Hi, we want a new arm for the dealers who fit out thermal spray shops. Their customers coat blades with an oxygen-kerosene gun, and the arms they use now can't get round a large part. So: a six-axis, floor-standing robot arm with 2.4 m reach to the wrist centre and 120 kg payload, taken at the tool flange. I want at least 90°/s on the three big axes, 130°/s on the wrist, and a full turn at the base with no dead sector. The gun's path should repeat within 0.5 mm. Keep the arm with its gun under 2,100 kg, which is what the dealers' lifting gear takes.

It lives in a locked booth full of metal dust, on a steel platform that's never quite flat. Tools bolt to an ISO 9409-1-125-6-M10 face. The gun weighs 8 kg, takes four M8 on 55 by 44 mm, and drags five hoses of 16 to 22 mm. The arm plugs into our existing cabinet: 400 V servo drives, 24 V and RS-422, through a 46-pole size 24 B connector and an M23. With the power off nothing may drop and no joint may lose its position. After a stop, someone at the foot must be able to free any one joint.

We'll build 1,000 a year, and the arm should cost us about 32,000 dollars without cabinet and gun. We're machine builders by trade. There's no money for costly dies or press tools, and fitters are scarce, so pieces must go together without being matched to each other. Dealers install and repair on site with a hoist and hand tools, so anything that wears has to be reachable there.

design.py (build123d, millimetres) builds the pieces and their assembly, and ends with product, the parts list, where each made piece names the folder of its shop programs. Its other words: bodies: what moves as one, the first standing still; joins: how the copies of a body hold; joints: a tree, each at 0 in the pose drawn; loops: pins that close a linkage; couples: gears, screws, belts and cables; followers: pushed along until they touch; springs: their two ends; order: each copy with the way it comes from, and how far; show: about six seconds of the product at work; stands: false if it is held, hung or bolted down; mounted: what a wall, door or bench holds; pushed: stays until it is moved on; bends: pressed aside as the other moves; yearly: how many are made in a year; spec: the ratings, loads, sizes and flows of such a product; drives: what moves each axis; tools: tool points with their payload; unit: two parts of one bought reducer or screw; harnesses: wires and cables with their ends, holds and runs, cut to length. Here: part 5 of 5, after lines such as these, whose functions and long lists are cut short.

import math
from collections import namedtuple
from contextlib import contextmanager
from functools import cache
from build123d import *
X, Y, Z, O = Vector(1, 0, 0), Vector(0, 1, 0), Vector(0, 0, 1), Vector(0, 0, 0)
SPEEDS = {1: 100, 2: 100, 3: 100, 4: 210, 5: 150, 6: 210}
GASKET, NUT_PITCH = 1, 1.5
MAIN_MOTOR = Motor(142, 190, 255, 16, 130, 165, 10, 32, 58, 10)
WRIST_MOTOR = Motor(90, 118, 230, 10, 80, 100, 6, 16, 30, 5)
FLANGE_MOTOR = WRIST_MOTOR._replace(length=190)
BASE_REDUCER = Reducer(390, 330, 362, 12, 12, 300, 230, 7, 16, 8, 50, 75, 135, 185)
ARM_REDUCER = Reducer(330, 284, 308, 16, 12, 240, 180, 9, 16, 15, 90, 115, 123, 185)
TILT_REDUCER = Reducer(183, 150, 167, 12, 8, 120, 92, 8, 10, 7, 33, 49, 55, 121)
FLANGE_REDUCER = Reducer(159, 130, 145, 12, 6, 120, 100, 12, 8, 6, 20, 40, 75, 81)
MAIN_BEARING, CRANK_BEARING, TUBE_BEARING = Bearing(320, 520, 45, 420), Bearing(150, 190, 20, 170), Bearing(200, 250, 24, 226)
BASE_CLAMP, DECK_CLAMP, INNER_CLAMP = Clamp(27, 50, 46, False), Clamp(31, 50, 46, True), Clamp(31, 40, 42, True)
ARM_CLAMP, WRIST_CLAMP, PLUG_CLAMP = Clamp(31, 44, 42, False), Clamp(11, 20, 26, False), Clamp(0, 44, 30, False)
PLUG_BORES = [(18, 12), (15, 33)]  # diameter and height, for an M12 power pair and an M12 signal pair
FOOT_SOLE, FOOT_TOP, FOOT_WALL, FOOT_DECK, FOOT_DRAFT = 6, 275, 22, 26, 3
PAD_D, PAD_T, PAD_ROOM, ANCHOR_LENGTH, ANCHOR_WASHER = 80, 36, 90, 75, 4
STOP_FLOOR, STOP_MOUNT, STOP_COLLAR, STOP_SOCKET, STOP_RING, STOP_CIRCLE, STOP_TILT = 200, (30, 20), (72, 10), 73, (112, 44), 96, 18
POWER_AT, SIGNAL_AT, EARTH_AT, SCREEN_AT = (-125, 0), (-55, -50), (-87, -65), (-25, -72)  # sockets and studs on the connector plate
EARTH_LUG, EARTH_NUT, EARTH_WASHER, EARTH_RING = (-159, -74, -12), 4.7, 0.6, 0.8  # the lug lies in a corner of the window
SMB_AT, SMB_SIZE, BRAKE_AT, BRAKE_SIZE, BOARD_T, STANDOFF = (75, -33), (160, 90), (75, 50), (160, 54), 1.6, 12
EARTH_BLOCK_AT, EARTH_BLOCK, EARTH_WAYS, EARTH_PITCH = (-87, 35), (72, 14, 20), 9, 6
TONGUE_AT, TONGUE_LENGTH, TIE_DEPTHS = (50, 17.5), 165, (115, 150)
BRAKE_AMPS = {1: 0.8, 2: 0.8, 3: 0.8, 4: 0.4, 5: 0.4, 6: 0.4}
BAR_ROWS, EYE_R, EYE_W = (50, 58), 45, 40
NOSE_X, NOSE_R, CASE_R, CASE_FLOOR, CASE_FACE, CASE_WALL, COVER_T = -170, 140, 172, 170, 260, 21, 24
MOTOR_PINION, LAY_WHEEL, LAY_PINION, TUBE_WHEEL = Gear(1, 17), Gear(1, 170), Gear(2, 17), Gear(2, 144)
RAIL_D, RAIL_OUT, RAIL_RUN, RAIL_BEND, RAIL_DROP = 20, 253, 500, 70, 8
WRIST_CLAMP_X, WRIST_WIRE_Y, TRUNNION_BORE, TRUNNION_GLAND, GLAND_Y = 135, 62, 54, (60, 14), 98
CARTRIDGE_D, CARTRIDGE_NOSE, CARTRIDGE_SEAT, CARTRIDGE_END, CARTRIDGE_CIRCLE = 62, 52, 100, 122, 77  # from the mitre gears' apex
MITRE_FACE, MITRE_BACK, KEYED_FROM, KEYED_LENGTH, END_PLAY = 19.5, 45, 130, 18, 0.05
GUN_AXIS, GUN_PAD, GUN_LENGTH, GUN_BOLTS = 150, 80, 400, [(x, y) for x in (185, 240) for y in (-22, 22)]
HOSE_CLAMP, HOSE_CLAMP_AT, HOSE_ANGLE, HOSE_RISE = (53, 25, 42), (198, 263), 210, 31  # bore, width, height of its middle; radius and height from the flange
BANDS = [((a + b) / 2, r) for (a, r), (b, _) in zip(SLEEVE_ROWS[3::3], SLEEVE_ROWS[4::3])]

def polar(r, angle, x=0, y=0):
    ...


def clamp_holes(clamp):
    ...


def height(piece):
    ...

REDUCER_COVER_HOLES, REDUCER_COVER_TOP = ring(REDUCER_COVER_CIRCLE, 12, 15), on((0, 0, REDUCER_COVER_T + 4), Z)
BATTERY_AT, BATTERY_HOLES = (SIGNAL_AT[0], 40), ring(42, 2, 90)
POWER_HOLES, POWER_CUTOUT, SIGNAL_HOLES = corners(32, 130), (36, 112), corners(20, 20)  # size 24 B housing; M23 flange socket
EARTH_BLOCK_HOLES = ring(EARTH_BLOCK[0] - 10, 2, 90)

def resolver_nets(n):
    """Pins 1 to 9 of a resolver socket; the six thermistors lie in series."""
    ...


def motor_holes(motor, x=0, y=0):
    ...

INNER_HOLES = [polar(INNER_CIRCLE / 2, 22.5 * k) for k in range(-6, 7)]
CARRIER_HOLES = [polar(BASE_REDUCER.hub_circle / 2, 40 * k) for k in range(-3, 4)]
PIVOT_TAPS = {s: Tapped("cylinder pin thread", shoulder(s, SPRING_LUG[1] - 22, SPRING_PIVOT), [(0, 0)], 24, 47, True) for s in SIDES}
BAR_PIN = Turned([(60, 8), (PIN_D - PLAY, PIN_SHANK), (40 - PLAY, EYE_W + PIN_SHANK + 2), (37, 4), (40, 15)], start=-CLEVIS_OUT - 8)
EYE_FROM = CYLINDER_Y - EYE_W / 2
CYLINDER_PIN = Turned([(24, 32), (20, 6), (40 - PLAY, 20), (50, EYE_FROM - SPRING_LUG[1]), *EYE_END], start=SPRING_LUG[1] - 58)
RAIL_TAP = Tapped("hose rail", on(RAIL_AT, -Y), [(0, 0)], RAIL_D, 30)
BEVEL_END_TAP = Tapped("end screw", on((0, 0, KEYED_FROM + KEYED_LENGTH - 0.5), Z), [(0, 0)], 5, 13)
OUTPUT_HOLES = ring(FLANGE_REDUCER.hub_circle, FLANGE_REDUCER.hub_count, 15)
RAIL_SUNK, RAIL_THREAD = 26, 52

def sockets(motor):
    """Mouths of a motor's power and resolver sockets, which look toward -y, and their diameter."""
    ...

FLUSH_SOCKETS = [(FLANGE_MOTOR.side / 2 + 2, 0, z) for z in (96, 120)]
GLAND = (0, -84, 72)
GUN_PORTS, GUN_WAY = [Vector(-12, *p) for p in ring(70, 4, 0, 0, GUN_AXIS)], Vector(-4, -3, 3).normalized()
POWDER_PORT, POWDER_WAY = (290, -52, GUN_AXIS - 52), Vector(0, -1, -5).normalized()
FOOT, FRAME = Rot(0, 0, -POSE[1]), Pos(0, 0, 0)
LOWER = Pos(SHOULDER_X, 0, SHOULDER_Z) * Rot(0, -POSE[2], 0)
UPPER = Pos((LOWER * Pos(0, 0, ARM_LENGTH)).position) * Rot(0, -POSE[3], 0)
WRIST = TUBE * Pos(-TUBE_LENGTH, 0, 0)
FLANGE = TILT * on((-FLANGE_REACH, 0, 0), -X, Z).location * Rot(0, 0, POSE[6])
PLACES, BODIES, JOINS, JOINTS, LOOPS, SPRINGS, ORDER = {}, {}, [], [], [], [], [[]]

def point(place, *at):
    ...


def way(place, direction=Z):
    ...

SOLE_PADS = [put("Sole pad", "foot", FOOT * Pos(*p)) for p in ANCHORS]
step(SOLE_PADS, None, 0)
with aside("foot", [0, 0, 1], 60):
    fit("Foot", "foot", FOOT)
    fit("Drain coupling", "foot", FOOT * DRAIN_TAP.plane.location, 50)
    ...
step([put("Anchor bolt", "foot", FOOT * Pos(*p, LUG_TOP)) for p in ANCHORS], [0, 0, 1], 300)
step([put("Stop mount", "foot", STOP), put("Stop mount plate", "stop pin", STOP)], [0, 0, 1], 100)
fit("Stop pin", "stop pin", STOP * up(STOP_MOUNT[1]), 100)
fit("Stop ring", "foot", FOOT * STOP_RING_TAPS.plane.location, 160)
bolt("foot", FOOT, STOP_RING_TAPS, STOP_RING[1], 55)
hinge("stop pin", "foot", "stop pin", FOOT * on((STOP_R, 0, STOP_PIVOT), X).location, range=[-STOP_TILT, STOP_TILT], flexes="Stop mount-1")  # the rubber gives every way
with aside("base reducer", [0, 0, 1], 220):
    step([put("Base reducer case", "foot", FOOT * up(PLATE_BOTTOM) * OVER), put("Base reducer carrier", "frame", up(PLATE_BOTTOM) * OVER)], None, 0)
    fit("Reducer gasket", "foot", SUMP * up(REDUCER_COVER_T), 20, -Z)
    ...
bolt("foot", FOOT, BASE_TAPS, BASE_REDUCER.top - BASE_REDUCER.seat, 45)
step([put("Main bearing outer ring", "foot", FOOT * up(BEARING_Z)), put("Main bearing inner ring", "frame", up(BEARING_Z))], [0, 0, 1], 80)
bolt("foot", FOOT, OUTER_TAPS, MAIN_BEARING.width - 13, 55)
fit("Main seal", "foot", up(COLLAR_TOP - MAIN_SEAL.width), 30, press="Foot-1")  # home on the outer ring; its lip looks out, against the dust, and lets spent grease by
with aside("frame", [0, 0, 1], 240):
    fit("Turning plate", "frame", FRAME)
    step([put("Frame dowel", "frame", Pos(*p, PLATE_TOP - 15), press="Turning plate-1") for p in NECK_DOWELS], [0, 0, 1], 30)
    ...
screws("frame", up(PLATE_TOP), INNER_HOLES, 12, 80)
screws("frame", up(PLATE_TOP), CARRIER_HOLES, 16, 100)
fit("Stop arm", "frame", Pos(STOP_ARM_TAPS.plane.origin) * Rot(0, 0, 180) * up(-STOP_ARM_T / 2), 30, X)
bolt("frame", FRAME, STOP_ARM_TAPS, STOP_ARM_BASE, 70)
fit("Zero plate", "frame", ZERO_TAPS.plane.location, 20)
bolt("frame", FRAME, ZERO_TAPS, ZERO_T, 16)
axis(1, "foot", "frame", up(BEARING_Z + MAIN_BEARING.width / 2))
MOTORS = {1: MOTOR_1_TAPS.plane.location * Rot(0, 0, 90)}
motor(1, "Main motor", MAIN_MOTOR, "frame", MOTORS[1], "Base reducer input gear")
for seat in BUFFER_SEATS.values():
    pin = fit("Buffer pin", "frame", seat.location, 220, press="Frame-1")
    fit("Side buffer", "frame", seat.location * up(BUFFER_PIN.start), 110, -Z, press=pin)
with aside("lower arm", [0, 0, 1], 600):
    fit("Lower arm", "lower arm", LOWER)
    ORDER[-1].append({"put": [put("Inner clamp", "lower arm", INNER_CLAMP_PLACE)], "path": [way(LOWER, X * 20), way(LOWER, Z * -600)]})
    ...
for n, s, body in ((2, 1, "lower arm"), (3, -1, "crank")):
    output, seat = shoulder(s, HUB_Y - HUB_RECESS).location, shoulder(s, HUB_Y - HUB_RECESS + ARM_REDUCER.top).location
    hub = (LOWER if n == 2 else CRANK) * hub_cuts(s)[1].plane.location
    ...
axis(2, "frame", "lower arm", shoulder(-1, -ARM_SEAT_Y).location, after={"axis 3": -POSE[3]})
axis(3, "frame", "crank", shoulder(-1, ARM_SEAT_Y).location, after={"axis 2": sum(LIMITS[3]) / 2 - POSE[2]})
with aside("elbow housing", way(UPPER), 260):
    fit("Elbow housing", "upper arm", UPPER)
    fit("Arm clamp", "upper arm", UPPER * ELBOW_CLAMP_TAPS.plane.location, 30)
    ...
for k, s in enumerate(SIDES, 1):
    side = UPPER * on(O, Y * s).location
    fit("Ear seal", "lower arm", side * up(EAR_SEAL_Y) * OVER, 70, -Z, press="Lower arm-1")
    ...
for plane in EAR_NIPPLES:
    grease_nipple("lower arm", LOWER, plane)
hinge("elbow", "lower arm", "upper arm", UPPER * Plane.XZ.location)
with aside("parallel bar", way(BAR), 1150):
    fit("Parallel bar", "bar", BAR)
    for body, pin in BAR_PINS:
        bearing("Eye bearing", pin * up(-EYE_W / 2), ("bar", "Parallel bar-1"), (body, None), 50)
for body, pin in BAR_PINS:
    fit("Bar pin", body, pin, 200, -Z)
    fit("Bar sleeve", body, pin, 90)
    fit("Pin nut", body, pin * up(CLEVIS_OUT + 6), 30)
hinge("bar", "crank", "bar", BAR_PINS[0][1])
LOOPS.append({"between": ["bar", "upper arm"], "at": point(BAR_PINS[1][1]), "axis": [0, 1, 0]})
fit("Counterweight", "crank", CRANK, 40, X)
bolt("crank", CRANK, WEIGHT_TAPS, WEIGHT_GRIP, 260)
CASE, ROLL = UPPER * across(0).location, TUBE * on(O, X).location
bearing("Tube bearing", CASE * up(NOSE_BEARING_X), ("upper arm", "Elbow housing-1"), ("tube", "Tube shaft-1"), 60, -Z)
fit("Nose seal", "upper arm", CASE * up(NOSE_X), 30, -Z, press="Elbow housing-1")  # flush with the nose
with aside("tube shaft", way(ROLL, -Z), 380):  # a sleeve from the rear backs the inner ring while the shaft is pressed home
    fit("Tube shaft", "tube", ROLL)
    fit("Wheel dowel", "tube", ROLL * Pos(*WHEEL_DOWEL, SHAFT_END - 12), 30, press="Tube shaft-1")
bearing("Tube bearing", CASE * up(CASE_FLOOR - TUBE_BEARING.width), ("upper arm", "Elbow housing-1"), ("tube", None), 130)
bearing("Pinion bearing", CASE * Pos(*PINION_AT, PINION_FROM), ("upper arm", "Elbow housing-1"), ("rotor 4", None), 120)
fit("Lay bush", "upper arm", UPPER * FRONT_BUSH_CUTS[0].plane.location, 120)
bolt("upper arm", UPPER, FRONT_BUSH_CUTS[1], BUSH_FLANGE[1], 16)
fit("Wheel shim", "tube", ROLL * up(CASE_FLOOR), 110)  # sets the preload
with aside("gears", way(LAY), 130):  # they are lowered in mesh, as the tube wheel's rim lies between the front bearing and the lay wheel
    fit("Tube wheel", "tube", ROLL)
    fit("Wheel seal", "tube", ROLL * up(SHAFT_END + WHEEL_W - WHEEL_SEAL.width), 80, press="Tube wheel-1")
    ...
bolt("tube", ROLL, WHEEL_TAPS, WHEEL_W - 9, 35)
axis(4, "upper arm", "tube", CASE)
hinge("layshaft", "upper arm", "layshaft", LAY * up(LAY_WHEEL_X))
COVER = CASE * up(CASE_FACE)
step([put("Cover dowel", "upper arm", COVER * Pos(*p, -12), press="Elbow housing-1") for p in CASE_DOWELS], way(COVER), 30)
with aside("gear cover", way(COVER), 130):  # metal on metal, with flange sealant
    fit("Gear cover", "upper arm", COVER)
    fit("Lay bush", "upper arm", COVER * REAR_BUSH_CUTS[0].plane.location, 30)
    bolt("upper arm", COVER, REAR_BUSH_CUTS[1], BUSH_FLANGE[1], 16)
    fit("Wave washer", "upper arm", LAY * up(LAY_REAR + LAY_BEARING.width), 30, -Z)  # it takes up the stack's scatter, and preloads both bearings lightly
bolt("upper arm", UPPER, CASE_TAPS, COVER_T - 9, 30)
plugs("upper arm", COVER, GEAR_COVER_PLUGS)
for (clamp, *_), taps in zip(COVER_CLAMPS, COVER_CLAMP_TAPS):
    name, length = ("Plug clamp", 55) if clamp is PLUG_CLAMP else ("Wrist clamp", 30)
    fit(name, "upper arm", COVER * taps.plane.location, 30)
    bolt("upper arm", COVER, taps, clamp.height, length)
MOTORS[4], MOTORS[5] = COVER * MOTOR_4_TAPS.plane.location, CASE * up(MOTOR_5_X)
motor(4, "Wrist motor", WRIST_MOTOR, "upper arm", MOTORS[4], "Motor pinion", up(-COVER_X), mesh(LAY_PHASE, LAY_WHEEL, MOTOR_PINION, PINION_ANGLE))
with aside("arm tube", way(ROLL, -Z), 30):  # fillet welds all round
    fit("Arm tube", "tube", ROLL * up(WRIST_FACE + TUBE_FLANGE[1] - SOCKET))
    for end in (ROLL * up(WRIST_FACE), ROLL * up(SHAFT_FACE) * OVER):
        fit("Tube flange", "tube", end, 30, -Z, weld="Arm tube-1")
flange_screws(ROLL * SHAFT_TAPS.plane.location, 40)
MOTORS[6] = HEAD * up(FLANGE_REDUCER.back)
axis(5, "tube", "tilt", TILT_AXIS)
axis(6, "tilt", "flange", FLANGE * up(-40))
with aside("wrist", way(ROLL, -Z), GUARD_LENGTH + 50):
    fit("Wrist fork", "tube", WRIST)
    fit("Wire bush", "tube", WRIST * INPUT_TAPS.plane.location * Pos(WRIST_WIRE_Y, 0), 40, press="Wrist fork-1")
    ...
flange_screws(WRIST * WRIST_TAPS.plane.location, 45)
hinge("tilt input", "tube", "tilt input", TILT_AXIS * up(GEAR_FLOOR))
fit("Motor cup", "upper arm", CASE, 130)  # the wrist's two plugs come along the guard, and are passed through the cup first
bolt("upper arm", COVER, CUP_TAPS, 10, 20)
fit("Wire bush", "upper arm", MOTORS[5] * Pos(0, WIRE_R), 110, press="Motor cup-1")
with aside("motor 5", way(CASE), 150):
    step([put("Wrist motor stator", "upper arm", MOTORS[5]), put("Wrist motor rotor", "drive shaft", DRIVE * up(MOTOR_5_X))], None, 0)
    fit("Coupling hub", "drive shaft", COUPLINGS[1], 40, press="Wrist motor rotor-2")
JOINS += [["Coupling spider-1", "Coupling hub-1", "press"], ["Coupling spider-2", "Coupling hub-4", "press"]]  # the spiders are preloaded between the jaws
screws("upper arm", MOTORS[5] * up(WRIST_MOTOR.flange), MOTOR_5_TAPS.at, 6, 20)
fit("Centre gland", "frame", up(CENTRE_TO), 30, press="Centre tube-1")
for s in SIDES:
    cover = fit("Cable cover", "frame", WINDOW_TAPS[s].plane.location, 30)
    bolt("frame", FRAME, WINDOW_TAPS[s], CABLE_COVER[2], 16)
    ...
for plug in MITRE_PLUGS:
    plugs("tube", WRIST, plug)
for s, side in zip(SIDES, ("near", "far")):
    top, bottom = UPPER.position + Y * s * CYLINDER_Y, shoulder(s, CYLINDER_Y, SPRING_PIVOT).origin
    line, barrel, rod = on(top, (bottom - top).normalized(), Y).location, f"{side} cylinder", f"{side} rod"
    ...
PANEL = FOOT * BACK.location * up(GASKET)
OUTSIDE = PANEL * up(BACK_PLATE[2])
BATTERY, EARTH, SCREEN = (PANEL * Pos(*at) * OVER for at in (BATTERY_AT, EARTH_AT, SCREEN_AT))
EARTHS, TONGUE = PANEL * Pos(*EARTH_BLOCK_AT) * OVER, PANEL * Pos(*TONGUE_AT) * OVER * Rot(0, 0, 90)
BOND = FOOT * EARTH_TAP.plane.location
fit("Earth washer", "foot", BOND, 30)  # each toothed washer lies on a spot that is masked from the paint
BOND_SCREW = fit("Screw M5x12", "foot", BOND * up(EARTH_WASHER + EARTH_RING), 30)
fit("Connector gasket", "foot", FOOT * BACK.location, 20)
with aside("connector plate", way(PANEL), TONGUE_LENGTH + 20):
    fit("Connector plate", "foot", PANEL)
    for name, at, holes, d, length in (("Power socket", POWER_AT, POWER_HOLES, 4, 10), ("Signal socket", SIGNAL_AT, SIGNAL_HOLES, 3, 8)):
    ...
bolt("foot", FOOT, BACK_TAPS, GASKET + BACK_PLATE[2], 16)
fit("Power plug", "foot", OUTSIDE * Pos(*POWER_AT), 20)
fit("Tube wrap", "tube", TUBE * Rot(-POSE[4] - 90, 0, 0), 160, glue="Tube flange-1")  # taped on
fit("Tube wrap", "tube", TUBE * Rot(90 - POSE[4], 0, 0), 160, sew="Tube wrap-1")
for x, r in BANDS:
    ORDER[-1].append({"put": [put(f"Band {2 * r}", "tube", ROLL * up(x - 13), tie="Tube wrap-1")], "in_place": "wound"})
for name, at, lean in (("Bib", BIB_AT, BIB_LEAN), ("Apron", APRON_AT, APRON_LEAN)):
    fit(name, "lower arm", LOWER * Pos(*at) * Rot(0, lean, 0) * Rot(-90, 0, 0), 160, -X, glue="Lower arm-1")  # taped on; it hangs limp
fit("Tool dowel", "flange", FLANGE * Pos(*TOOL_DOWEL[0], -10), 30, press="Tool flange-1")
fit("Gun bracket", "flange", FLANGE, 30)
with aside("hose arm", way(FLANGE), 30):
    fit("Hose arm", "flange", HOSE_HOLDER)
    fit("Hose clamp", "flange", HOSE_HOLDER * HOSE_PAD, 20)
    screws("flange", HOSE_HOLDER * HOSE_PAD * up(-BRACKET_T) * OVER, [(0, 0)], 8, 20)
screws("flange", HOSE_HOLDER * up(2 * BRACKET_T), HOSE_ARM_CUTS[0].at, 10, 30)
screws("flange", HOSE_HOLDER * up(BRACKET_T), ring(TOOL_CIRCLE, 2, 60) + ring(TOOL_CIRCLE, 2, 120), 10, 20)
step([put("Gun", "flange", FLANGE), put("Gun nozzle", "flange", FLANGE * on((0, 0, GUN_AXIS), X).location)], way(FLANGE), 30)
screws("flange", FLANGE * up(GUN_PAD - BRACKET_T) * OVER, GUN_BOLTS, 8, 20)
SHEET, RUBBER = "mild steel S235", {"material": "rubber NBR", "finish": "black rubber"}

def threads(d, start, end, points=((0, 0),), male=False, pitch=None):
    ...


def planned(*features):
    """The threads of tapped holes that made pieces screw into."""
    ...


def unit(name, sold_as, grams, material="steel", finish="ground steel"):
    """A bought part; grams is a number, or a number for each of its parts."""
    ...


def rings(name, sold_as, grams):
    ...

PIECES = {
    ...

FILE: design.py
    **unit("Tilt reducer", "sealed, greased cycloidal reducer with input shaft, 121 to 1, 600 N m", {"case": 3300, "carrier": 3900, "input": 300}),
    **unit("Flange reducer", "sealed, greased cycloidal reducer with motor flange, 81 to 1, 412 N m", {"case": 3000, "carrier": 4000, "input gear": 120}),
    **rings("Main bearing", "bolted crossed roller bearing 320 x 520 x 45 with grease groove", 42000),
    **rings("Crank bearing", "sealed thin section bearing 150 x 190 x 20, clearance C3", 1400),
    **rings("Tube bearing", "angular contact thin section bearing 200 x 250 x 24", 2700),
    **rings("Elbow bearing", "tapered roller bearing 60 x 110 x 23.75", 900),
    **rings("Eye bearing", "sealed double-row roller bearing 40 x 62 x 40", 430),
    **rings("Tilt bearing", "sealed ball bearing 61920, 100 x 140 x 20", 830),
    **rings("Lay bearing", "ball bearing 6204, 20 x 47 x 14", 106),
    **rings("Bevel bearing", "sealed ball bearing 6004-2RS, 20 x 42 x 12", 69),
    **unit("Main seal", "rotary shaft seal 480 x 520 x 14", 700, **RUBBER),
    **unit("Nose seal", "rotary shaft seal 220 x 250 x 12", 220, **RUBBER),
    **unit("Wheel seal", "rotary shaft seal 140 x 158 x 12", 90, **RUBBER),
    **unit("Elbow seal", "rotary shaft seal 75 x 110 x 12", 90, **RUBBER),
    **unit("Ear seal", "rotary shaft seal 60 x 90 x 8", 50, **RUBBER),
    **unit("Centre seal", "rotary shaft seal 70 x 90 x 10", 45, **RUBBER),
    **unit("Bevel seal", "rotary shaft seal 28 x 47 x 7", 14, **RUBBER),
    **unit("Rod wiper", "metal-cased rod wiper 56 x 66 x 7", 20, **RUBBER),
    **unit("Floor seal", "self-adhesive closed-cell EPDM foam tape 14 x 6", 35, "foam", "black rubber"),
    **unit("Centre gland", "split multi-wire compression gland for a 60 bore", 110, **RUBBER),
    **unit("Trunnion gland", "split strain relief compression gland for a 60 bore, bore 10", 55, **RUBBER),
    **unit("Edge bush", "edge bush for a 60 bore", 12, "PA6", "black plastic"),
    "Reducer O ring": {"bought": "ORING 279x3"},
    **unit("Grommet", "split cable grommet for a 40 hole, bore 20", 14, **RUBBER),
    **unit("Wire bush", "split strain relief bush for a 20 hole, bore 10.5", 4, **RUBBER),
    **unit("Arm buffer", "polyurethane buffer 50 x 17 with M10 stud, 90 Shore A", 75, "TPU", "black rubber"),
    **unit("Side buffer", "polyurethane buffer sleeve 49 x 90 x 100, 90 Shore A", 540, "TPU", "black rubber"),
    **unit("Stop mount", "rubber buffer mount 30 x 20 M8, two studs", {"": 30, "plate": 18}, **RUBBER),
    **unit("Mitre gear", "hardened mitre bevel gear, module 2.5, 20 teeth, keyed bore 16", 190),
    **unit("Pulley", "toothed pulley HTD 5M with one flange, 40 teeth, for a 25 belt, keyed bore 16", 185, "aluminium", "aluminium"),
    **unit("Wrist belt", "toothed belt HTD 565-5M-25", 55, "rubber CR", "black rubber"),
    **unit("Tensioner", "eccentric belt tensioner with sealed roller 40 x 27", {"hub": 200, "roller": 130}),
    **unit("Coupling hub", "hub of a backlash-free jaw coupling, size 19, keyed bore 16 with set screw", 85, "aluminium", "aluminium"),
    **unit("Coupling spider", "spider of a backlash-free jaw coupling, size 19, 98 Shore A, 21 N m", 7, "TPU", "red plastic"),
    **unit("Lay key", "parallel key DIN6885 A 6 x 6 x 20", 5),
    **unit("Bevel key", "parallel key DIN6885 A 5 x 5 x 14", 3),
    **unit("Elbow shim", "shim ring 60 x 75 x 1, steel, DIN 988", 12),
    **unit("Mitre shim", "shim ring 16 x 22 x 1, steel, DIN 988", 1.4),
    **unit("Wave washer", "wave spring washer for a 47 ball bearing, 39 x 46 x 0.5, 3.5 high when free, 150 N at 2", 2, "spring steel", "blackened steel"),
    **unit("End washer", "shaft end washer 5.3 x 22 x 2", 6),
    **unit("Pin nut", "self-locking slotted nut M40x1.5", 100),
    **unit("Shaft nut", "self-locking slotted nut M20x1", 20),
    **unit("Oil plug", "magnetic screw plug M12 with sealing face", 12, finish="zinc steel"),
    **unit("Grease nipple", "grease nipple DIN 71412 A M6", 3, finish="zinc steel"),
    **unit("Drain nipple", "push-in fitting M12 for a 12 hose", 25, "brass", "nickel"),
    **unit("Drain coupling", "capped drain fitting M12 with hose tail", 40, "brass", "nickel"),
    **unit("Earth washer", "toothed contact washer 5.3 x 10 x 0.6, DIN 6798 A", 0.3, finish="zinc steel"),
    **unit("Anchor bolt", "hexagon bolt M30 x 75 with washer", 650, finish="blackened steel"),
    **unit("Standoff", "hexagon standoff M3 x 12, female-female", 2, "brass", "brass"),
    **unit("Base clamp", "split cable clamp 27 with M6 inserts", 80, "PA6", "black plastic"),
    **unit("Deck clamp", "split conduit clamp 31 with M6 inserts, heavy series", 90, "PA6", "black plastic"),
    **unit("Inner clamp", "split conduit clamp 31 with M6 inserts", 55, "PA6", "black plastic"),
    **unit("Arm clamp", "split conduit clamp 31", 40, "PA6", "black plastic"),
    **unit("Plug clamp", "split twin clamp for two M12 plug pairs", 38, "PA6", "black plastic"),
    **unit("Wrist clamp", "split cable clamp 11", 18, "PA6", "black plastic"),
    **unit("Hose clamp", "rubber-lined two-screw pipe clamp 50 to 55 with M8 boss", 110, finish="zinc steel"),
    **unit("Power", "heavy-duty connector size 24 B, 46 poles and leading PE, 16 A 500 V", {"socket": 280, "plug": 420}, "aluminium", "#a4a8b0 paint"),
    **unit("Earth block", "push-in earth distribution block, 9 ways to 4 mm2, with M3 inserts", 35, "PA6", "green plastic"),
    **unit("Signal socket", "M23 flange socket, 12 poles", 45, "brass", "nickel"),
    **unit("Battery", "lithium backup battery 3.6 V 5 Ah with protection, in a case with M3 inserts", 40, "ABS", "blue plastic"),
    **unit("Brake button", "sealed tactile switch 12 x 12 with cap, 24 V 50 mA", 3, "PA6", "black plastic"),
    **{name: entry for _, r in BANDS for name, entry in unit(f"Band {2 * r}", f"glass cloth tape 26 wide, wound to {2 * r}", 20, "fabric", "#f2f0ec fabric").items()},
    **unit("Gun", "oxygen-kerosene spray gun", {"": 7000, "nozzle": 1000}, "stainless steel 304", "#5c5a56 paint"),
}
PIECES["Gun nozzle"]["finish"] = "copper"
PIECES["Wrist belt"]["flexible"] = PIECES["Wave washer"]["flexible"] = True
PIECES["Cap eye"]["folder"] = PIECES["Rod eye"]["folder"] = "eye"
NUT_END = EYE_FROM + EYE_W + 15
for name, listed in {
    "Frame": planned(*PIVOT_TAPS.values()),
    "Elbow housing": planned(RAIL_TAP),
    "Stub shaft": threads(40, NUT_END - 15, NUT_END, male=True, pitch=NUT_PITCH),
    "Cylinder pin": threads(24, CYLINDER_PIN.start, CYLINDER_PIN.start + 32, male=True) + threads(40, NUT_END - 15, NUT_END, male=True, pitch=NUT_PITCH),
    "Bar pin": threads(40, BAR_PIN.start + height(BAR_PIN) - 15, BAR_PIN.start + height(BAR_PIN), male=True, pitch=NUT_PITCH),
    "Bevel shaft": threads(20, CARTRIDGE_END, KEYED_FROM, male=True, pitch=1),
    "Hose rail": threads(RAIL_D, -RAIL_SUNK, RAIL_THREAD - RAIL_SUNK, male=True),
    "Main bearing inner ring": threads(12, MAIN_BEARING.width, 0, INNER_HOLES),
    "Base reducer carrier": threads(16, 0, 32, CARRIER_HOLES),
    "Flange reducer carrier": threads(8, 0, 16, OUTPUT_HOLES),
    "Flange reducer case": threads(6, FLANGE_REDUCER.back, FLANGE_REDUCER.back - 14, motor_holes(FLANGE_MOTOR)),
    "Tilt reducer input": threads(5, BEVEL_END_TAP.plane.origin.Z, BEVEL_END_TAP.plane.origin.Z - 14),
    "Arm buffer": threads(10, 0, -12, male=True),
    "Base reducer case": threads(6, BASE_REDUCER.back, BASE_REDUCER.back - 18, REDUCER_COVER_HOLES),
    "Grease nipple": threads(6, 0, -5.5, male=True),
    "Drain nipple": threads(12, 0, -12, male=True),
    "Drain coupling": threads(12, 0, -18, male=True),
    "Stop mount": threads(8, 0, -12, male=True),
    "Stop mount plate": threads(8, STOP_MOUNT[1], STOP_MOUNT[1] + 12, male=True),
    "Pin nut": threads(40, 0, 11, pitch=NUT_PITCH),
    "Shaft nut": threads(20, 0, 6, pitch=1),
    "Oil plug": threads(12, 0, -12, male=True),
    "Anchor bolt": threads(30, -10, ANCHOR_WASHER - ANCHOR_LENGTH, male=True),
    "Standoff": threads(3, 0, STANDOFF),
    "Battery": threads(3, 0, 7, BATTERY_HOLES),
    **{f"{name} clamp": threads(6, 0, c.height, clamp_holes(c)) for name, c in (("Deck", DECK_CLAMP), ("Inner", INNER_CLAMP))},
    "Earth block": threads(3, 0, 7, EARTH_BLOCK_HOLES),
    "Hose clamp": threads(8, 0, 14),
    "Power socket": threads(4, 0, 8, POWER_HOLES),
    "Signal socket": threads(3, 0, 5, SIGNAL_HOLES),
    "Gun": threads(8, GUN_PAD, GUN_PAD + 16, GUN_BOLTS),
}.items():
    PIECES[name]["threads"] = listed

# ---- Wiring. Servo drives, contactors and the two-channel stop circuit stand in the cabinet, which is left out.
# 400 V, three phases and earth from each servo drive: floor cable, power socket, manipulator harness;
#   10 A to each of motors 1 to 3 on 2.5 mm2, 4.5 A to motors 4 and 5 and 3.5 A to motor 6 on 0.75 mm2. A stop opens the contactors.
# Earth comes in on the socket's leading PE contact, which also earths its hood, and goes to the earth block. From there each motor has its own core,
#   on the leading contact of its plug, and so have the connector plate, at its stud, and the foot, at its lug.
# 24 V 3.6 A for the brakes: RELEASE, which a stop drops, and a fused feed for the six buttons; the brake board passes them to each motor, and clamps each coil at 38 V.
# 24 V 0.5 A and RS-422 through the signal socket to the measuring board, which reads each motor's resolver and thermistor on a screened cable.
#   The drain wires meet on the board, and go to a stud of their own on the connector plate.
# 3.6 V from the battery pulses the resolvers and keeps the turn counters when the 24 V is off.
# Outside the castings the wires run in closed conduit, or in a closed sleeve where they lie sheltered and still.
# Service loops in the foot let the connector plate come 300 mm off with everything plugged.
# Motor 6 has a harness of its own, which comes off with the wrist.


def end(copy, by, place, at, out, row=X, **more):
    return {"on": copy, "by": by, "at": point(place, *at), "out": way(place, out), "row": way(place, row), **more}


def hold(place, at, along, **more):
    return {"at": point(place, *at), "along": way(place, Vector(along).normalized()), **more}


def gripped(piece, copy, z, along=X, **more):
    return hold(PLACES[piece][copy - 1], (0, 0, z), along, by=f"{piece}-{copy}", **more)


def via(place, *points):
    return [point(place, *p) for p in points]


def braided(*run):
    return {"via": list(run), "cover": "braid"}


def conduit(bore, *run):
    return {"via": list(run), "cover": f"conduit {bore}"}


def sleeved(*run):
    return {"via": list(run), "cover": "sleeve"}


def shrunk(*run):
    return {"via": list(run), "cover": "shrink"}


STATORS = {1: "Main motor stator-1", 2: "Main motor stator-2", 3: "Main motor stator-3", 4: "Wrist motor stator-1", 5: "Wrist motor stator-2", 6: "Flange motor stator-1"}
ENDS = {"power": end("Connector plate-1", "heavy-duty 46", OUTSIDE, (*POWER_AT, -16), -Z, Y, drawn="Power socket-1", amps=16, fitted_in_place=True),
        "earth": end("Earth nut-1", "ring M5", EARTH, (0, 0, EARTH_WASHER + EARTH_NUT), -Y, Z),
        "earths": end("Earth block-1", "ferrule", EARTHS, (0, 0, EARTH_BLOCK[2]), Z, -Y, pitch=EARTH_PITCH),
        "bond": end(BOND_SCREW, "ring M5", BOND, (0, 0, EARTH_WASHER), Y, Z),
        "feed": {"board": "Brake board-1", "ref": "J1"}, "brakes": {"board": "Brake board-1", "ref": "J2"}}
WIRES = [[net, f"power.{25 + k}", f"feed.{1 + k}", f"1 mm2 flex {colour}", amps]
         for k, (net, colour, amps) in enumerate((("+24V_IN", "red", 3.6), ("RELEASE", "orange", 3.6), ("GND", "blue", 1.8), ("GND", "blue", 1.8)))]
WIRES += [["PE", f"earths.{k}", pin, "2.5 mm2 flex green-yellow"] for k, pin in enumerate(("earth.1", "power.PE", "bond.1"), 1)]
# Contacts of U, V, W, earth and the brake's pair: M23 and M17 servo plugs (5 + PE), the M-coded M12 pair (5 + PE), and the housing on motor 6
SERVO_PINS, M12_PINS, FLUSH_PINS = (1, 2, 6, "PE", 4, 5), (1, 2, 3, "PE", 4, 5), (1, 2, 3, 6, 4, 5)


def motor_ends(n):
    mouths, d = sockets(MAIN_MOTOR if n < 4 else WRIST_MOTOR)
    kinds, mouths, out = (("Mini-Fit 2x3", "Micro-Fit 2x5"), FLUSH_SOCKETS, X) if n == 6 else ((f"M{d} 6", f"M{d} 9"), mouths, -Y)
    return {f"{name}{n}": end(STATORS[n], kind, MOTORS[n], mouth, out, Z.cross(out), keyed="by the length of its branch") for name, kind, mouth in zip(("motor", "resolver"), kinds, mouths)}


def motor_wires(n, pins, plug, contacts):
    """Three phases, earth and the brake's pair, from those pins to a plug."""
    size, amps = ("2.5", 10) if n < 4 else ("0.75", 4.5 if n < 6 else 3.5)
    cores = [(net, f"{size} mm2 flex 600 V {colour}", amps * (net != "PE")) for net, colour in ((f"U{n}", "black"), (f"V{n}", "brown"), (f"W{n}", "grey"), ("PE", "green-yellow"))]
    cores += [(net, f"0.5 mm2 flex 600 V {colour}", BRAKE_AMPS[n]) for net, colour in ((f"BRAKE{n}", "red"), ("GND", "blue"))]
    return [[net, pin, f"{plug}.{k}", wire, load] for k, pin, (net, wire, load) in zip(contacts, pins, cores)]


def resolver_cable(n, start, plug):
    cores = [[net, str(k), str(k), colour, 0.05] for k, (net, colour) in enumerate(zip(resolver_nets(n), "white brown green yellow grey pink blue red drain".split()), 1)]
    return {"kind": "8x0.14 screened robot cable with drain wire, twisted pairs", "d": 5.4, "from": start, "to": plug, "cores": cores}


def resolver_pairs(n, start, plug):
    """The same as four thin pairs, which bear the coil of axis 5. Solder sleeves join their screens to one drain wire."""
    cores = resolver_cable(n, start, plug)["cores"]
    return [{"kind": "2x0.14 screened robot cable, twisted pair", "d": 2.7, "from": start, "to": plug, "cores": pair} for pair in (cores[:2], cores[2:4], cores[4:6], cores[6:])]


def wrist_plugs(out, other):
    """One side of the two plug pairs behind the gear cover."""
    return {name: end("Plug clamp-1", kind, PLACES["Plug clamp"][0], (0, 0, z), out, Z, mates=f"{other}.{name}")
            for name, kind, (_, z) in zip(("wrist power", "wrist signal"), ("M12 power 6", "M12 12"), PLUG_BORES)}


for n in STATORS:
    ENDS |= motor_ends(n) if n < 6 else wrist_plugs(X, "Wrist")
    ENDS[f"smb{n}"] = {"board": "Measuring board-1", "ref": f"J{n}", "keyed": "numbered sleeves"}
    sources = [*(f"power.{4 * n - k}" for k in (3, 2, 1)), f"earths.{n + 3}", f"brakes.{n}", f"brakes.{n + 6}"]
    WIRES += motor_wires(n, sources, f"motor{n}", SERVO_PINS) if n < 6 else motor_wires(n, sources, "wrist power", M12_PINS)
RESOLVER_CABLES = [resolver_cable(n, f"smb{n}", f"resolver{n}" if n < 6 else "wrist signal") for n in STATORS]
TAILS = [(79, 78), (79, 83), (79, 83), (62, 68), (68, 68)]  # from each fork to its motor's two plugs

MANIPULATOR = {
    "name": "Manipulator", "after": "@motor 5", "ends": ENDS, "wires": WIRES, "cables": RESOLVER_CABLES,
    "holds": {
        "boards": hold(TONGUE, (10.5, 0, TIE_DEPTHS[1]), Z, tie="Tie tongue-1"),
        "brake fork": hold(TONGUE, (-8, 0, TIE_DEPTHS[0]), Z, tie="Tie tongue-1"),
        "earth fork": hold(PANEL, (-110, 0, -115), -Z),
        "foot fork": hold(FOOT, (235, 0, 39), -X),
        "floor": gripped("Base clamp", 1, BASE_CLAMP.height / 2),
        "neck": gripped("Centre gland", 1, -8, Z, after="Centre gland-1"),
        "fork1": hold(FRAME, (72, 72, 598), (-0.7, 0.7, -0.2)),
        "far cheek": gripped("Grommet", 2, 6, Z, after="Grommet-2"),
        "near cheek": gripped("Grommet", 1, 6, Z, after="Grommet-1"),
        "fork2": hold(FRAME, (-270, 528, 710), (-0.1, 0.2, 1)),
        "fork3": hold(FRAME, (-106, -528, 710), (0.1, -0.2, 1)),
        "deck": gripped("Deck clamp", 1, DECK_CLAMP.height / 2),
        "arm foot": gripped("Inner clamp", 1, INNER_CLAMP.height / 2),
        "arm top": gripped("Arm clamp", 1, ARM_CLAMP.height / 2),
        "elbow": gripped("Arm clamp", 2, ARM_CLAMP.height / 2),
        "elbow fork": hold(UPPER, (240, 190, 84), X),
        "fork4": hold(UPPER, (465, 213, 35), (0.6, 0, 1)),
        "fork5": hold(UPPER, (402, 85, 80), (0, -1, 0.7)),
        "cover": gripped("Wrist clamp", 1, WRIST_CLAMP.height / 2),
    },

    "runs": [
        ["earths", 115, "earth"], ["earths", 105, "earth fork"], ["power", 110, "earth fork"], ["feed", 95, "brake fork"], ["brakes", 105, "brake fork"],
        *([f"smb{n}", length, "boards"] for n, length in zip(STATORS, (135, 130, 126, 135, 145, 160))),
        ["earth fork", 330, *via(FOOT, (365, -125, 100), (375, -175, 125), (440, -190, 130), (495, -165, 110)), "bond"],
        braided("earth fork", 540, *via(FOOT, (352, -140, 80), (340, -215, 70), (285, -250, 64), (240, -200, 58), (262, -120, 50), (282, -55, 43)), "foot fork"),
        braided("boards", 520, *via(FOOT, (322, 85, 76), (335, 155, 68), (320, 220, 64), (262, 222, 58), (248, 150, 52), (280, 55, 42)), "foot fork"),
        braided("brake fork", 550, *via(FOOT, (340, 80, 114), (340, 155, 102), (320, 220, 94), (262, 222, 86), (248, 150, 76), (276, 55, 60)), "foot fork"),
        braided("foot fork", 45, "floor"),
        ["floor", 735, *via(FOOT, (75, 0, 40), (20, 0, 62), (0, 0, 115), (0, 0, 350)), "neck"],  # not bundled, so that each wire twists by itself along the centre tube
        sleeved("neck", 215, [18, -6, 655], [60, -8, 650], [92, 30, 612], "fork1"),
        sleeved("neck", 455, [0, 25, 660], [0, 85, 655], [-15, 150, 608], [-70, 210, 594], [-150, 260, 603], "far cheek"),
        sleeved("neck", 450, [5, -25, 660], [12, -80, 650], [-10, -150, 603], [-70, -210, 594], [-150, -260, 603], "near cheek"),
        conduit(15, "far cheek", 270, [-220, 450, 630], "fork2"),
        conduit(15, "near cheek", 265, [-150, -450, 630], "fork3"),
        sleeved("neck", 560, [-3, -22, 660], [-15, -80, 650], [-45, -115, 585], [-120, -130, 570], [-200, -90, 595], [-228, -15, 600], "deck"),
        conduit(23, "deck", 572, [-222, 28, 800], [-220, 8, 930], [-245, 22, 1080], "arm foot"),
        conduit(23, "arm foot", 460, *via(LOWER, (-98, 75, 420), (-120, 100, 520), (-148, 103, 620)), "arm top"),
        conduit(23, "arm top", 680, *via(LOWER, (-160, 140, 880), (-150, 215, 1030), (-60, 235, 1100), (40, 205, 1092)), "elbow"),
        conduit(23, "elbow", 40, "elbow fork"),
        conduit(13, "elbow fork", 264, *via(UPPER, (340, 200, 45), (420, 208, 12)), "fork4"),
        conduit(13, "elbow fork", 231, *via(UPPER, (365, 165, 66)), "fork5"),
        sleeved("elbow fork", 150, *via(UPPER, (286, 160, 96)), "cover"),
        shrunk("cover", 62, "wrist power"), shrunk("cover", 74, "wrist signal"),
        *(shrunk(f"fork{n}", length, f"{name}{n}") for n, lengths in enumerate(TAILS, 1) for name, length in zip(("motor", "resolver"), lengths)),
    ],
}
WRIST_HARNESS = {
    "name": "Wrist", "after": "@shaft guard", "ends": wrist_plugs(-X, "Manipulator") | motor_ends(6),
    "wires": motor_wires(6, [f"wrist power.{k}" for k in M12_PINS], "motor6", FLUSH_PINS), "cables": resolver_pairs(6, "wrist signal", "resolver6"),
    "holds": {
        "plug fork": hold(COVER, (-132, -45, COVER_T + 14), Y),
        "cover": gripped("Wrist clamp", 2, WRIST_CLAMP.height / 2, after="@motor 5"),
        "cup": gripped("Wire bush", 2, -6, Z, after="Wire bush-2"),
        "wrist back": gripped("Wire bush", 1, -6, Z),
        "wrist": gripped("Wrist clamp", 3, WRIST_CLAMP.height / 2),
        "trunnion": gripped("Trunnion gland", 1, TRUNNION_GLAND[1] / 2, Z, after="Trunnion gland-1"),
    },
    "runs": [
        shrunk("wrist power", 92, "plug fork"), shrunk("wrist signal", 100, "plug fork"),
        sleeved("plug fork", 56, "cover"),
        sleeved("cover", 325, *via(CASE, (-112, 80, 305), (-60, 102, 322), (-14, 72, 314), (0, 55, 270)), "cup"),
        braided("cup", 1280, *via(ROLL, *((*polar(50, 55 - 11 * k), 190 - 242 * k) for k in range(1, 5))), "wrist back"),
        braided("wrist back", 165, *via(WRIST, (205, 95, 0)), "wrist"),
        braided("wrist", 760, *via(WRIST, (85, 121, 22), *((x, 123 + 2.8 * k, z) for k, (x, z) in enumerate(polar(56, a) for a in range(60, 541, 60))), (-26, 150, -22)), "trunnion"),  # a coil round axis 5
        ["trunnion", 51, "motor6"], ["trunnion", 52, "resolver6"],
    ],
}
LINK_NETS = (("+24V_IN", "red"), ("GND", "blue"), ("RX_A", "white"), ("RX_B", "brown"), ("TX_Y", "green"), ("TX_Z", "yellow"))
SERIAL_LINK = {
    "name": "Serial link", "after": "@brake board",
    "ends": {"socket": end("Signal socket-1", "solder", OUTSIDE, (*SIGNAL_AT, -12), -Z, pitch=2.5), "board": {"board": "Measuring board-1", "ref": "J7"},
             "screen": end("Earth nut-3", "ring M5", SCREEN, (0, 0, EARTH_WASHER + EARTH_NUT), -Y, Z)},
    "runs": [{"via": ["socket", 95, "board"], "cover": "twisted"}, ["board", 75, "screen"]],
    "wires": [[net, f"socket.{k}", f"board.{k}", f"AWG24 {colour}", 0.5 if k < 3 else 0.03] for k, (net, colour) in enumerate(LINK_NETS, 1)]
    + [["SCREEN", "board.7", "screen.1", "0.75 mm2 flex black"]],
}
BATTERY_LEAD = {
    "name": "Battery lead", "after": "@brake board",
    "ends": {"cell": end("Battery-1", "lead", BATTERY, (0, 27, 9), Y), "board": {"board": "Measuring board-1", "ref": "J8"}},
    "runs": [["cell", 90, "board"]],
    "wires": [["VBAT", "cell.1", "board.1", "AWG24 red", 0.02], ["GND", "cell.2", "board.2", "AWG24 black", 0.02]],
}
DRAIN_HOSE = {
    "name": "Drain hose", "after": "@base reducer",
    "ends": {"sump": end("Drain nipple-1", "fitting", PLACES["Drain nipple"][0], (0, 0, 20), Z),
             "wall": end("Drain coupling-1", "fitting", PLACES["Drain coupling"][0], (0, 0, -FOOT_WALL - 16), -Z)},
    "runs": [["sump", 315, "wall"]],
    "cables": [{"kind": "PU hose 12x9", "d": 12, "from": "sump", "to": "wall"}],
}
FLOOR_CABLE = {
    "name": "Floor cable",
    "ends": {"hood": end("Power plug-1", "mould", OUTSIDE * Pos(*POWER_AT), GLAND, -Y), "cabinet": {"by": "open", "at": point(FOOT, 760, POWER_AT[0], 12), "out": way(FOOT, -X)}},
    "runs": [["hood", 185, "cabinet"]],
    "cables": [{"kind": "grey ready-made motor and brake cable", "d": 22, "from": "cabinet", "to": "hood"}],
}
HOSES = {"water in": 22, "water out": 22, "oxygen": 19, "kerosene": 16}
SPRAY_HOSES = {  # the spray shop's dress: its slack serves the spraying strokes, not the bare robot's whole travel
    "name": "Spray hoses",
    "ends": {"booth": {"by": "open", "at": [380, -438, 2700], "out": [1, 0, -0.3]},  # from an outlet under the roof, in a loop that the booth's balancer pays out
             "powder": end("Gun-1", "fitting", FLANGE, POWDER_PORT, POWDER_WAY),
             **{name: end("Gun-1", "fitting", FLANGE, port + GUN_WAY * 30, GUN_WAY, Y + Z) for name, port in zip(HOSES, GUN_PORTS)}},
    "holds": {**{name: hold(RAIL, (x, 12, RAIL_OUT + 35), X, tie="Hose rail-1") for name, x in (("rear tie", 150), ("front tie", 480))},
              "gun fork": gripped("Hose clamp", 1, HOSE_CLAMP[2])},
    "runs": [*({"via": run, "cover": "blue sleeve"} for run in (
        ["booth", 2560, [700, -438, 2650], [950, -438, 2520], [1040, -438, 2270], [930, -438, 2010], [660, -438, 1850], [400, -438, 1780], [258, -438, 1760], [100, -438, 1790], [-78, -438, 1845], [-230, -438, 1865], "rear tie"], ["rear tie", 331, "front tie"],
        ["front tie", 1390, [-715, -420, 1511], [-742, -370, 1376], [-760, -280, 1201], [-785, -160, 1039], [-884, -20, 954], [-1003, 100, 928], [-1153, 170, 971], "gun fork"])),
        ["gun fork", 1070, *via(FLANGE, (10, -190, 150), (130, -235, 30), (220, -235, -120), (295, -190, -200), (335, -125, -150), (305, -78, -20)), "powder"],
        *(["gun fork", length, name] for name, length in zip(HOSES, (215, 181, 181, 220)))],
    "cables": [{"kind": f"{'white' if name == 'powder' else 'grey'} {name} hose", "d": d, "from": "booth", "to": name} for name, d in {**HOSES, "powder": 18}.items()],
}
HARNESSES = [MANIPULATOR, WRIST_HARNESS, SERIAL_LINK, BATTERY_LEAD, DRAIN_HOSE, FLOOR_CABLE, SPRAY_HOSES]


def drive(n, name, copy, rated, peak, **more):
    return {"joint": f"axis {n}", "by": [f"{name} stator-{copy}", f"{name} rotor-{copy}"], "rated": rated, "peak": peak, "speed": SPEEDS[n], "brake": True, **more}


def pose(seconds, *angles):
    return {"move": {f"axis {n}": a for n, a in enumerate(angles, 1)}, "seconds": seconds}


product = {
    "name": "Six-axis thermal spray robot",
    "yearly": 1000,
    "pieces": PIECES,
    "bodies": BODIES,
    "joins": JOINS,
    "joints": JOINTS,
    "loops": LOOPS,
    "springs": SPRINGS,
    "couples": [
        {"follows": "rotor 1", "drive": "axis 1", "ratio": BASE_REDUCER.ratio, "between": ["Base reducer input gear-1", "Base reducer carrier-1"], "unit": True},
        {"follows": "rotor 2", "drive": "axis 2", "ratio": -ARM_REDUCER.ratio, "between": ["Arm reducer input gear-1", "Arm reducer carrier-1"], "unit": True},
        {"follows": "rotor 3", "drive": "axis 3", "ratio": ARM_REDUCER.ratio, "between": ["Arm reducer input gear-2", "Arm reducer carrier-2"], "unit": True},
        {"follows": "layshaft", "drive": "axis 4", "ratio": -TUBE_WHEEL.teeth / LAY_PINION.teeth, "between": ["Layshaft-1", "Tube wheel-1"]},
        {"follows": "rotor 4", "drive": "layshaft", "ratio": -LAY_WHEEL.teeth / MOTOR_PINION.teeth, "between": ["Motor pinion-1", "Lay wheel-1"]},
        {"follows": "tilt input", "drive": "axis 5", "ratio": TILT_REDUCER.ratio, "between": ["Tilt reducer input-1", "Tilt reducer carrier-1"], "unit": True},
        {"follows": "cross shaft", "drive": "tilt input", "between": ["Pulley-1", "Pulley-2"], "belt": "Wrist belt-1"},
        {"follows": "tensioner", "drive": "tilt input", "between": ["Tensioner roller-1", "Pulley-2"], "belt": "Wrist belt-1", "crossed": True},
        {"follows": "drive shaft", "drive": "cross shaft", "ratio": -1, "between": ["Mitre gear-1", "Mitre gear-2"]},
        {"follows": "rotor 6", "drive": "axis 6", "ratio": -FLANGE_REDUCER.ratio, "between": ["Flange reducer input gear-1", "Flange reducer carrier-1"], "unit": True},
    ],
    "followers": [{"joint": "stop pin", "between": ["Stop pin-1", "Stop arm-1"], "pushed": True}],
    "bends": [["Apron-1", "Frame-1"]],
    "drives": [  # motor torque x ratio x 0.8 to 0.85 through a reducer or 0.96 through spur gears, or the reducer's own rating if that is less
        drive(1, "Main motor", 1, 2450, 6100),
        drive(2, "Main motor", 2, 2500, 7500),
        drive(3, "Main motor", 3, 2500, 7500),
        drive(4, "Wrist motor", 1, 520, 1100),
        drive(5, "Wrist motor", 2, 600, 1350, **{"with": "axis 4"}),
        drive(6, "Flange motor", 1, 330, 980),
    ],
    "tools": [{"on": "Tool flange-1", "at": point(FLANGE), "payload_kg": 120}],
    "harnesses": HARNESSES,
    "order": ORDER[0],
    "show": [pose(1.2, -18, -6, -20, -10, 16, 16), pose(1.4, 18, -6, -20, 20, 16, -24), pose(0.7, 18, 4, -4, 20, 0, -24), pose(1.4, -18, 4, -4, -25, 0, 24),
             pose(1.2, 0, 8, 6, -35, -70, 0), pose(1.4, 0, -18, -26, -35, 52, 0), pose(1.2, 0, 0, 0, 0, 0, 0)],
    "stands": False,  # it is bolted down in a locked booth, which is its only guard
    "mounted": SOLE_PADS,
    "spec": {"grams": 1880000, "volts": 400, "mates": [["Tool flange-1", "PCD 125"]]},
}
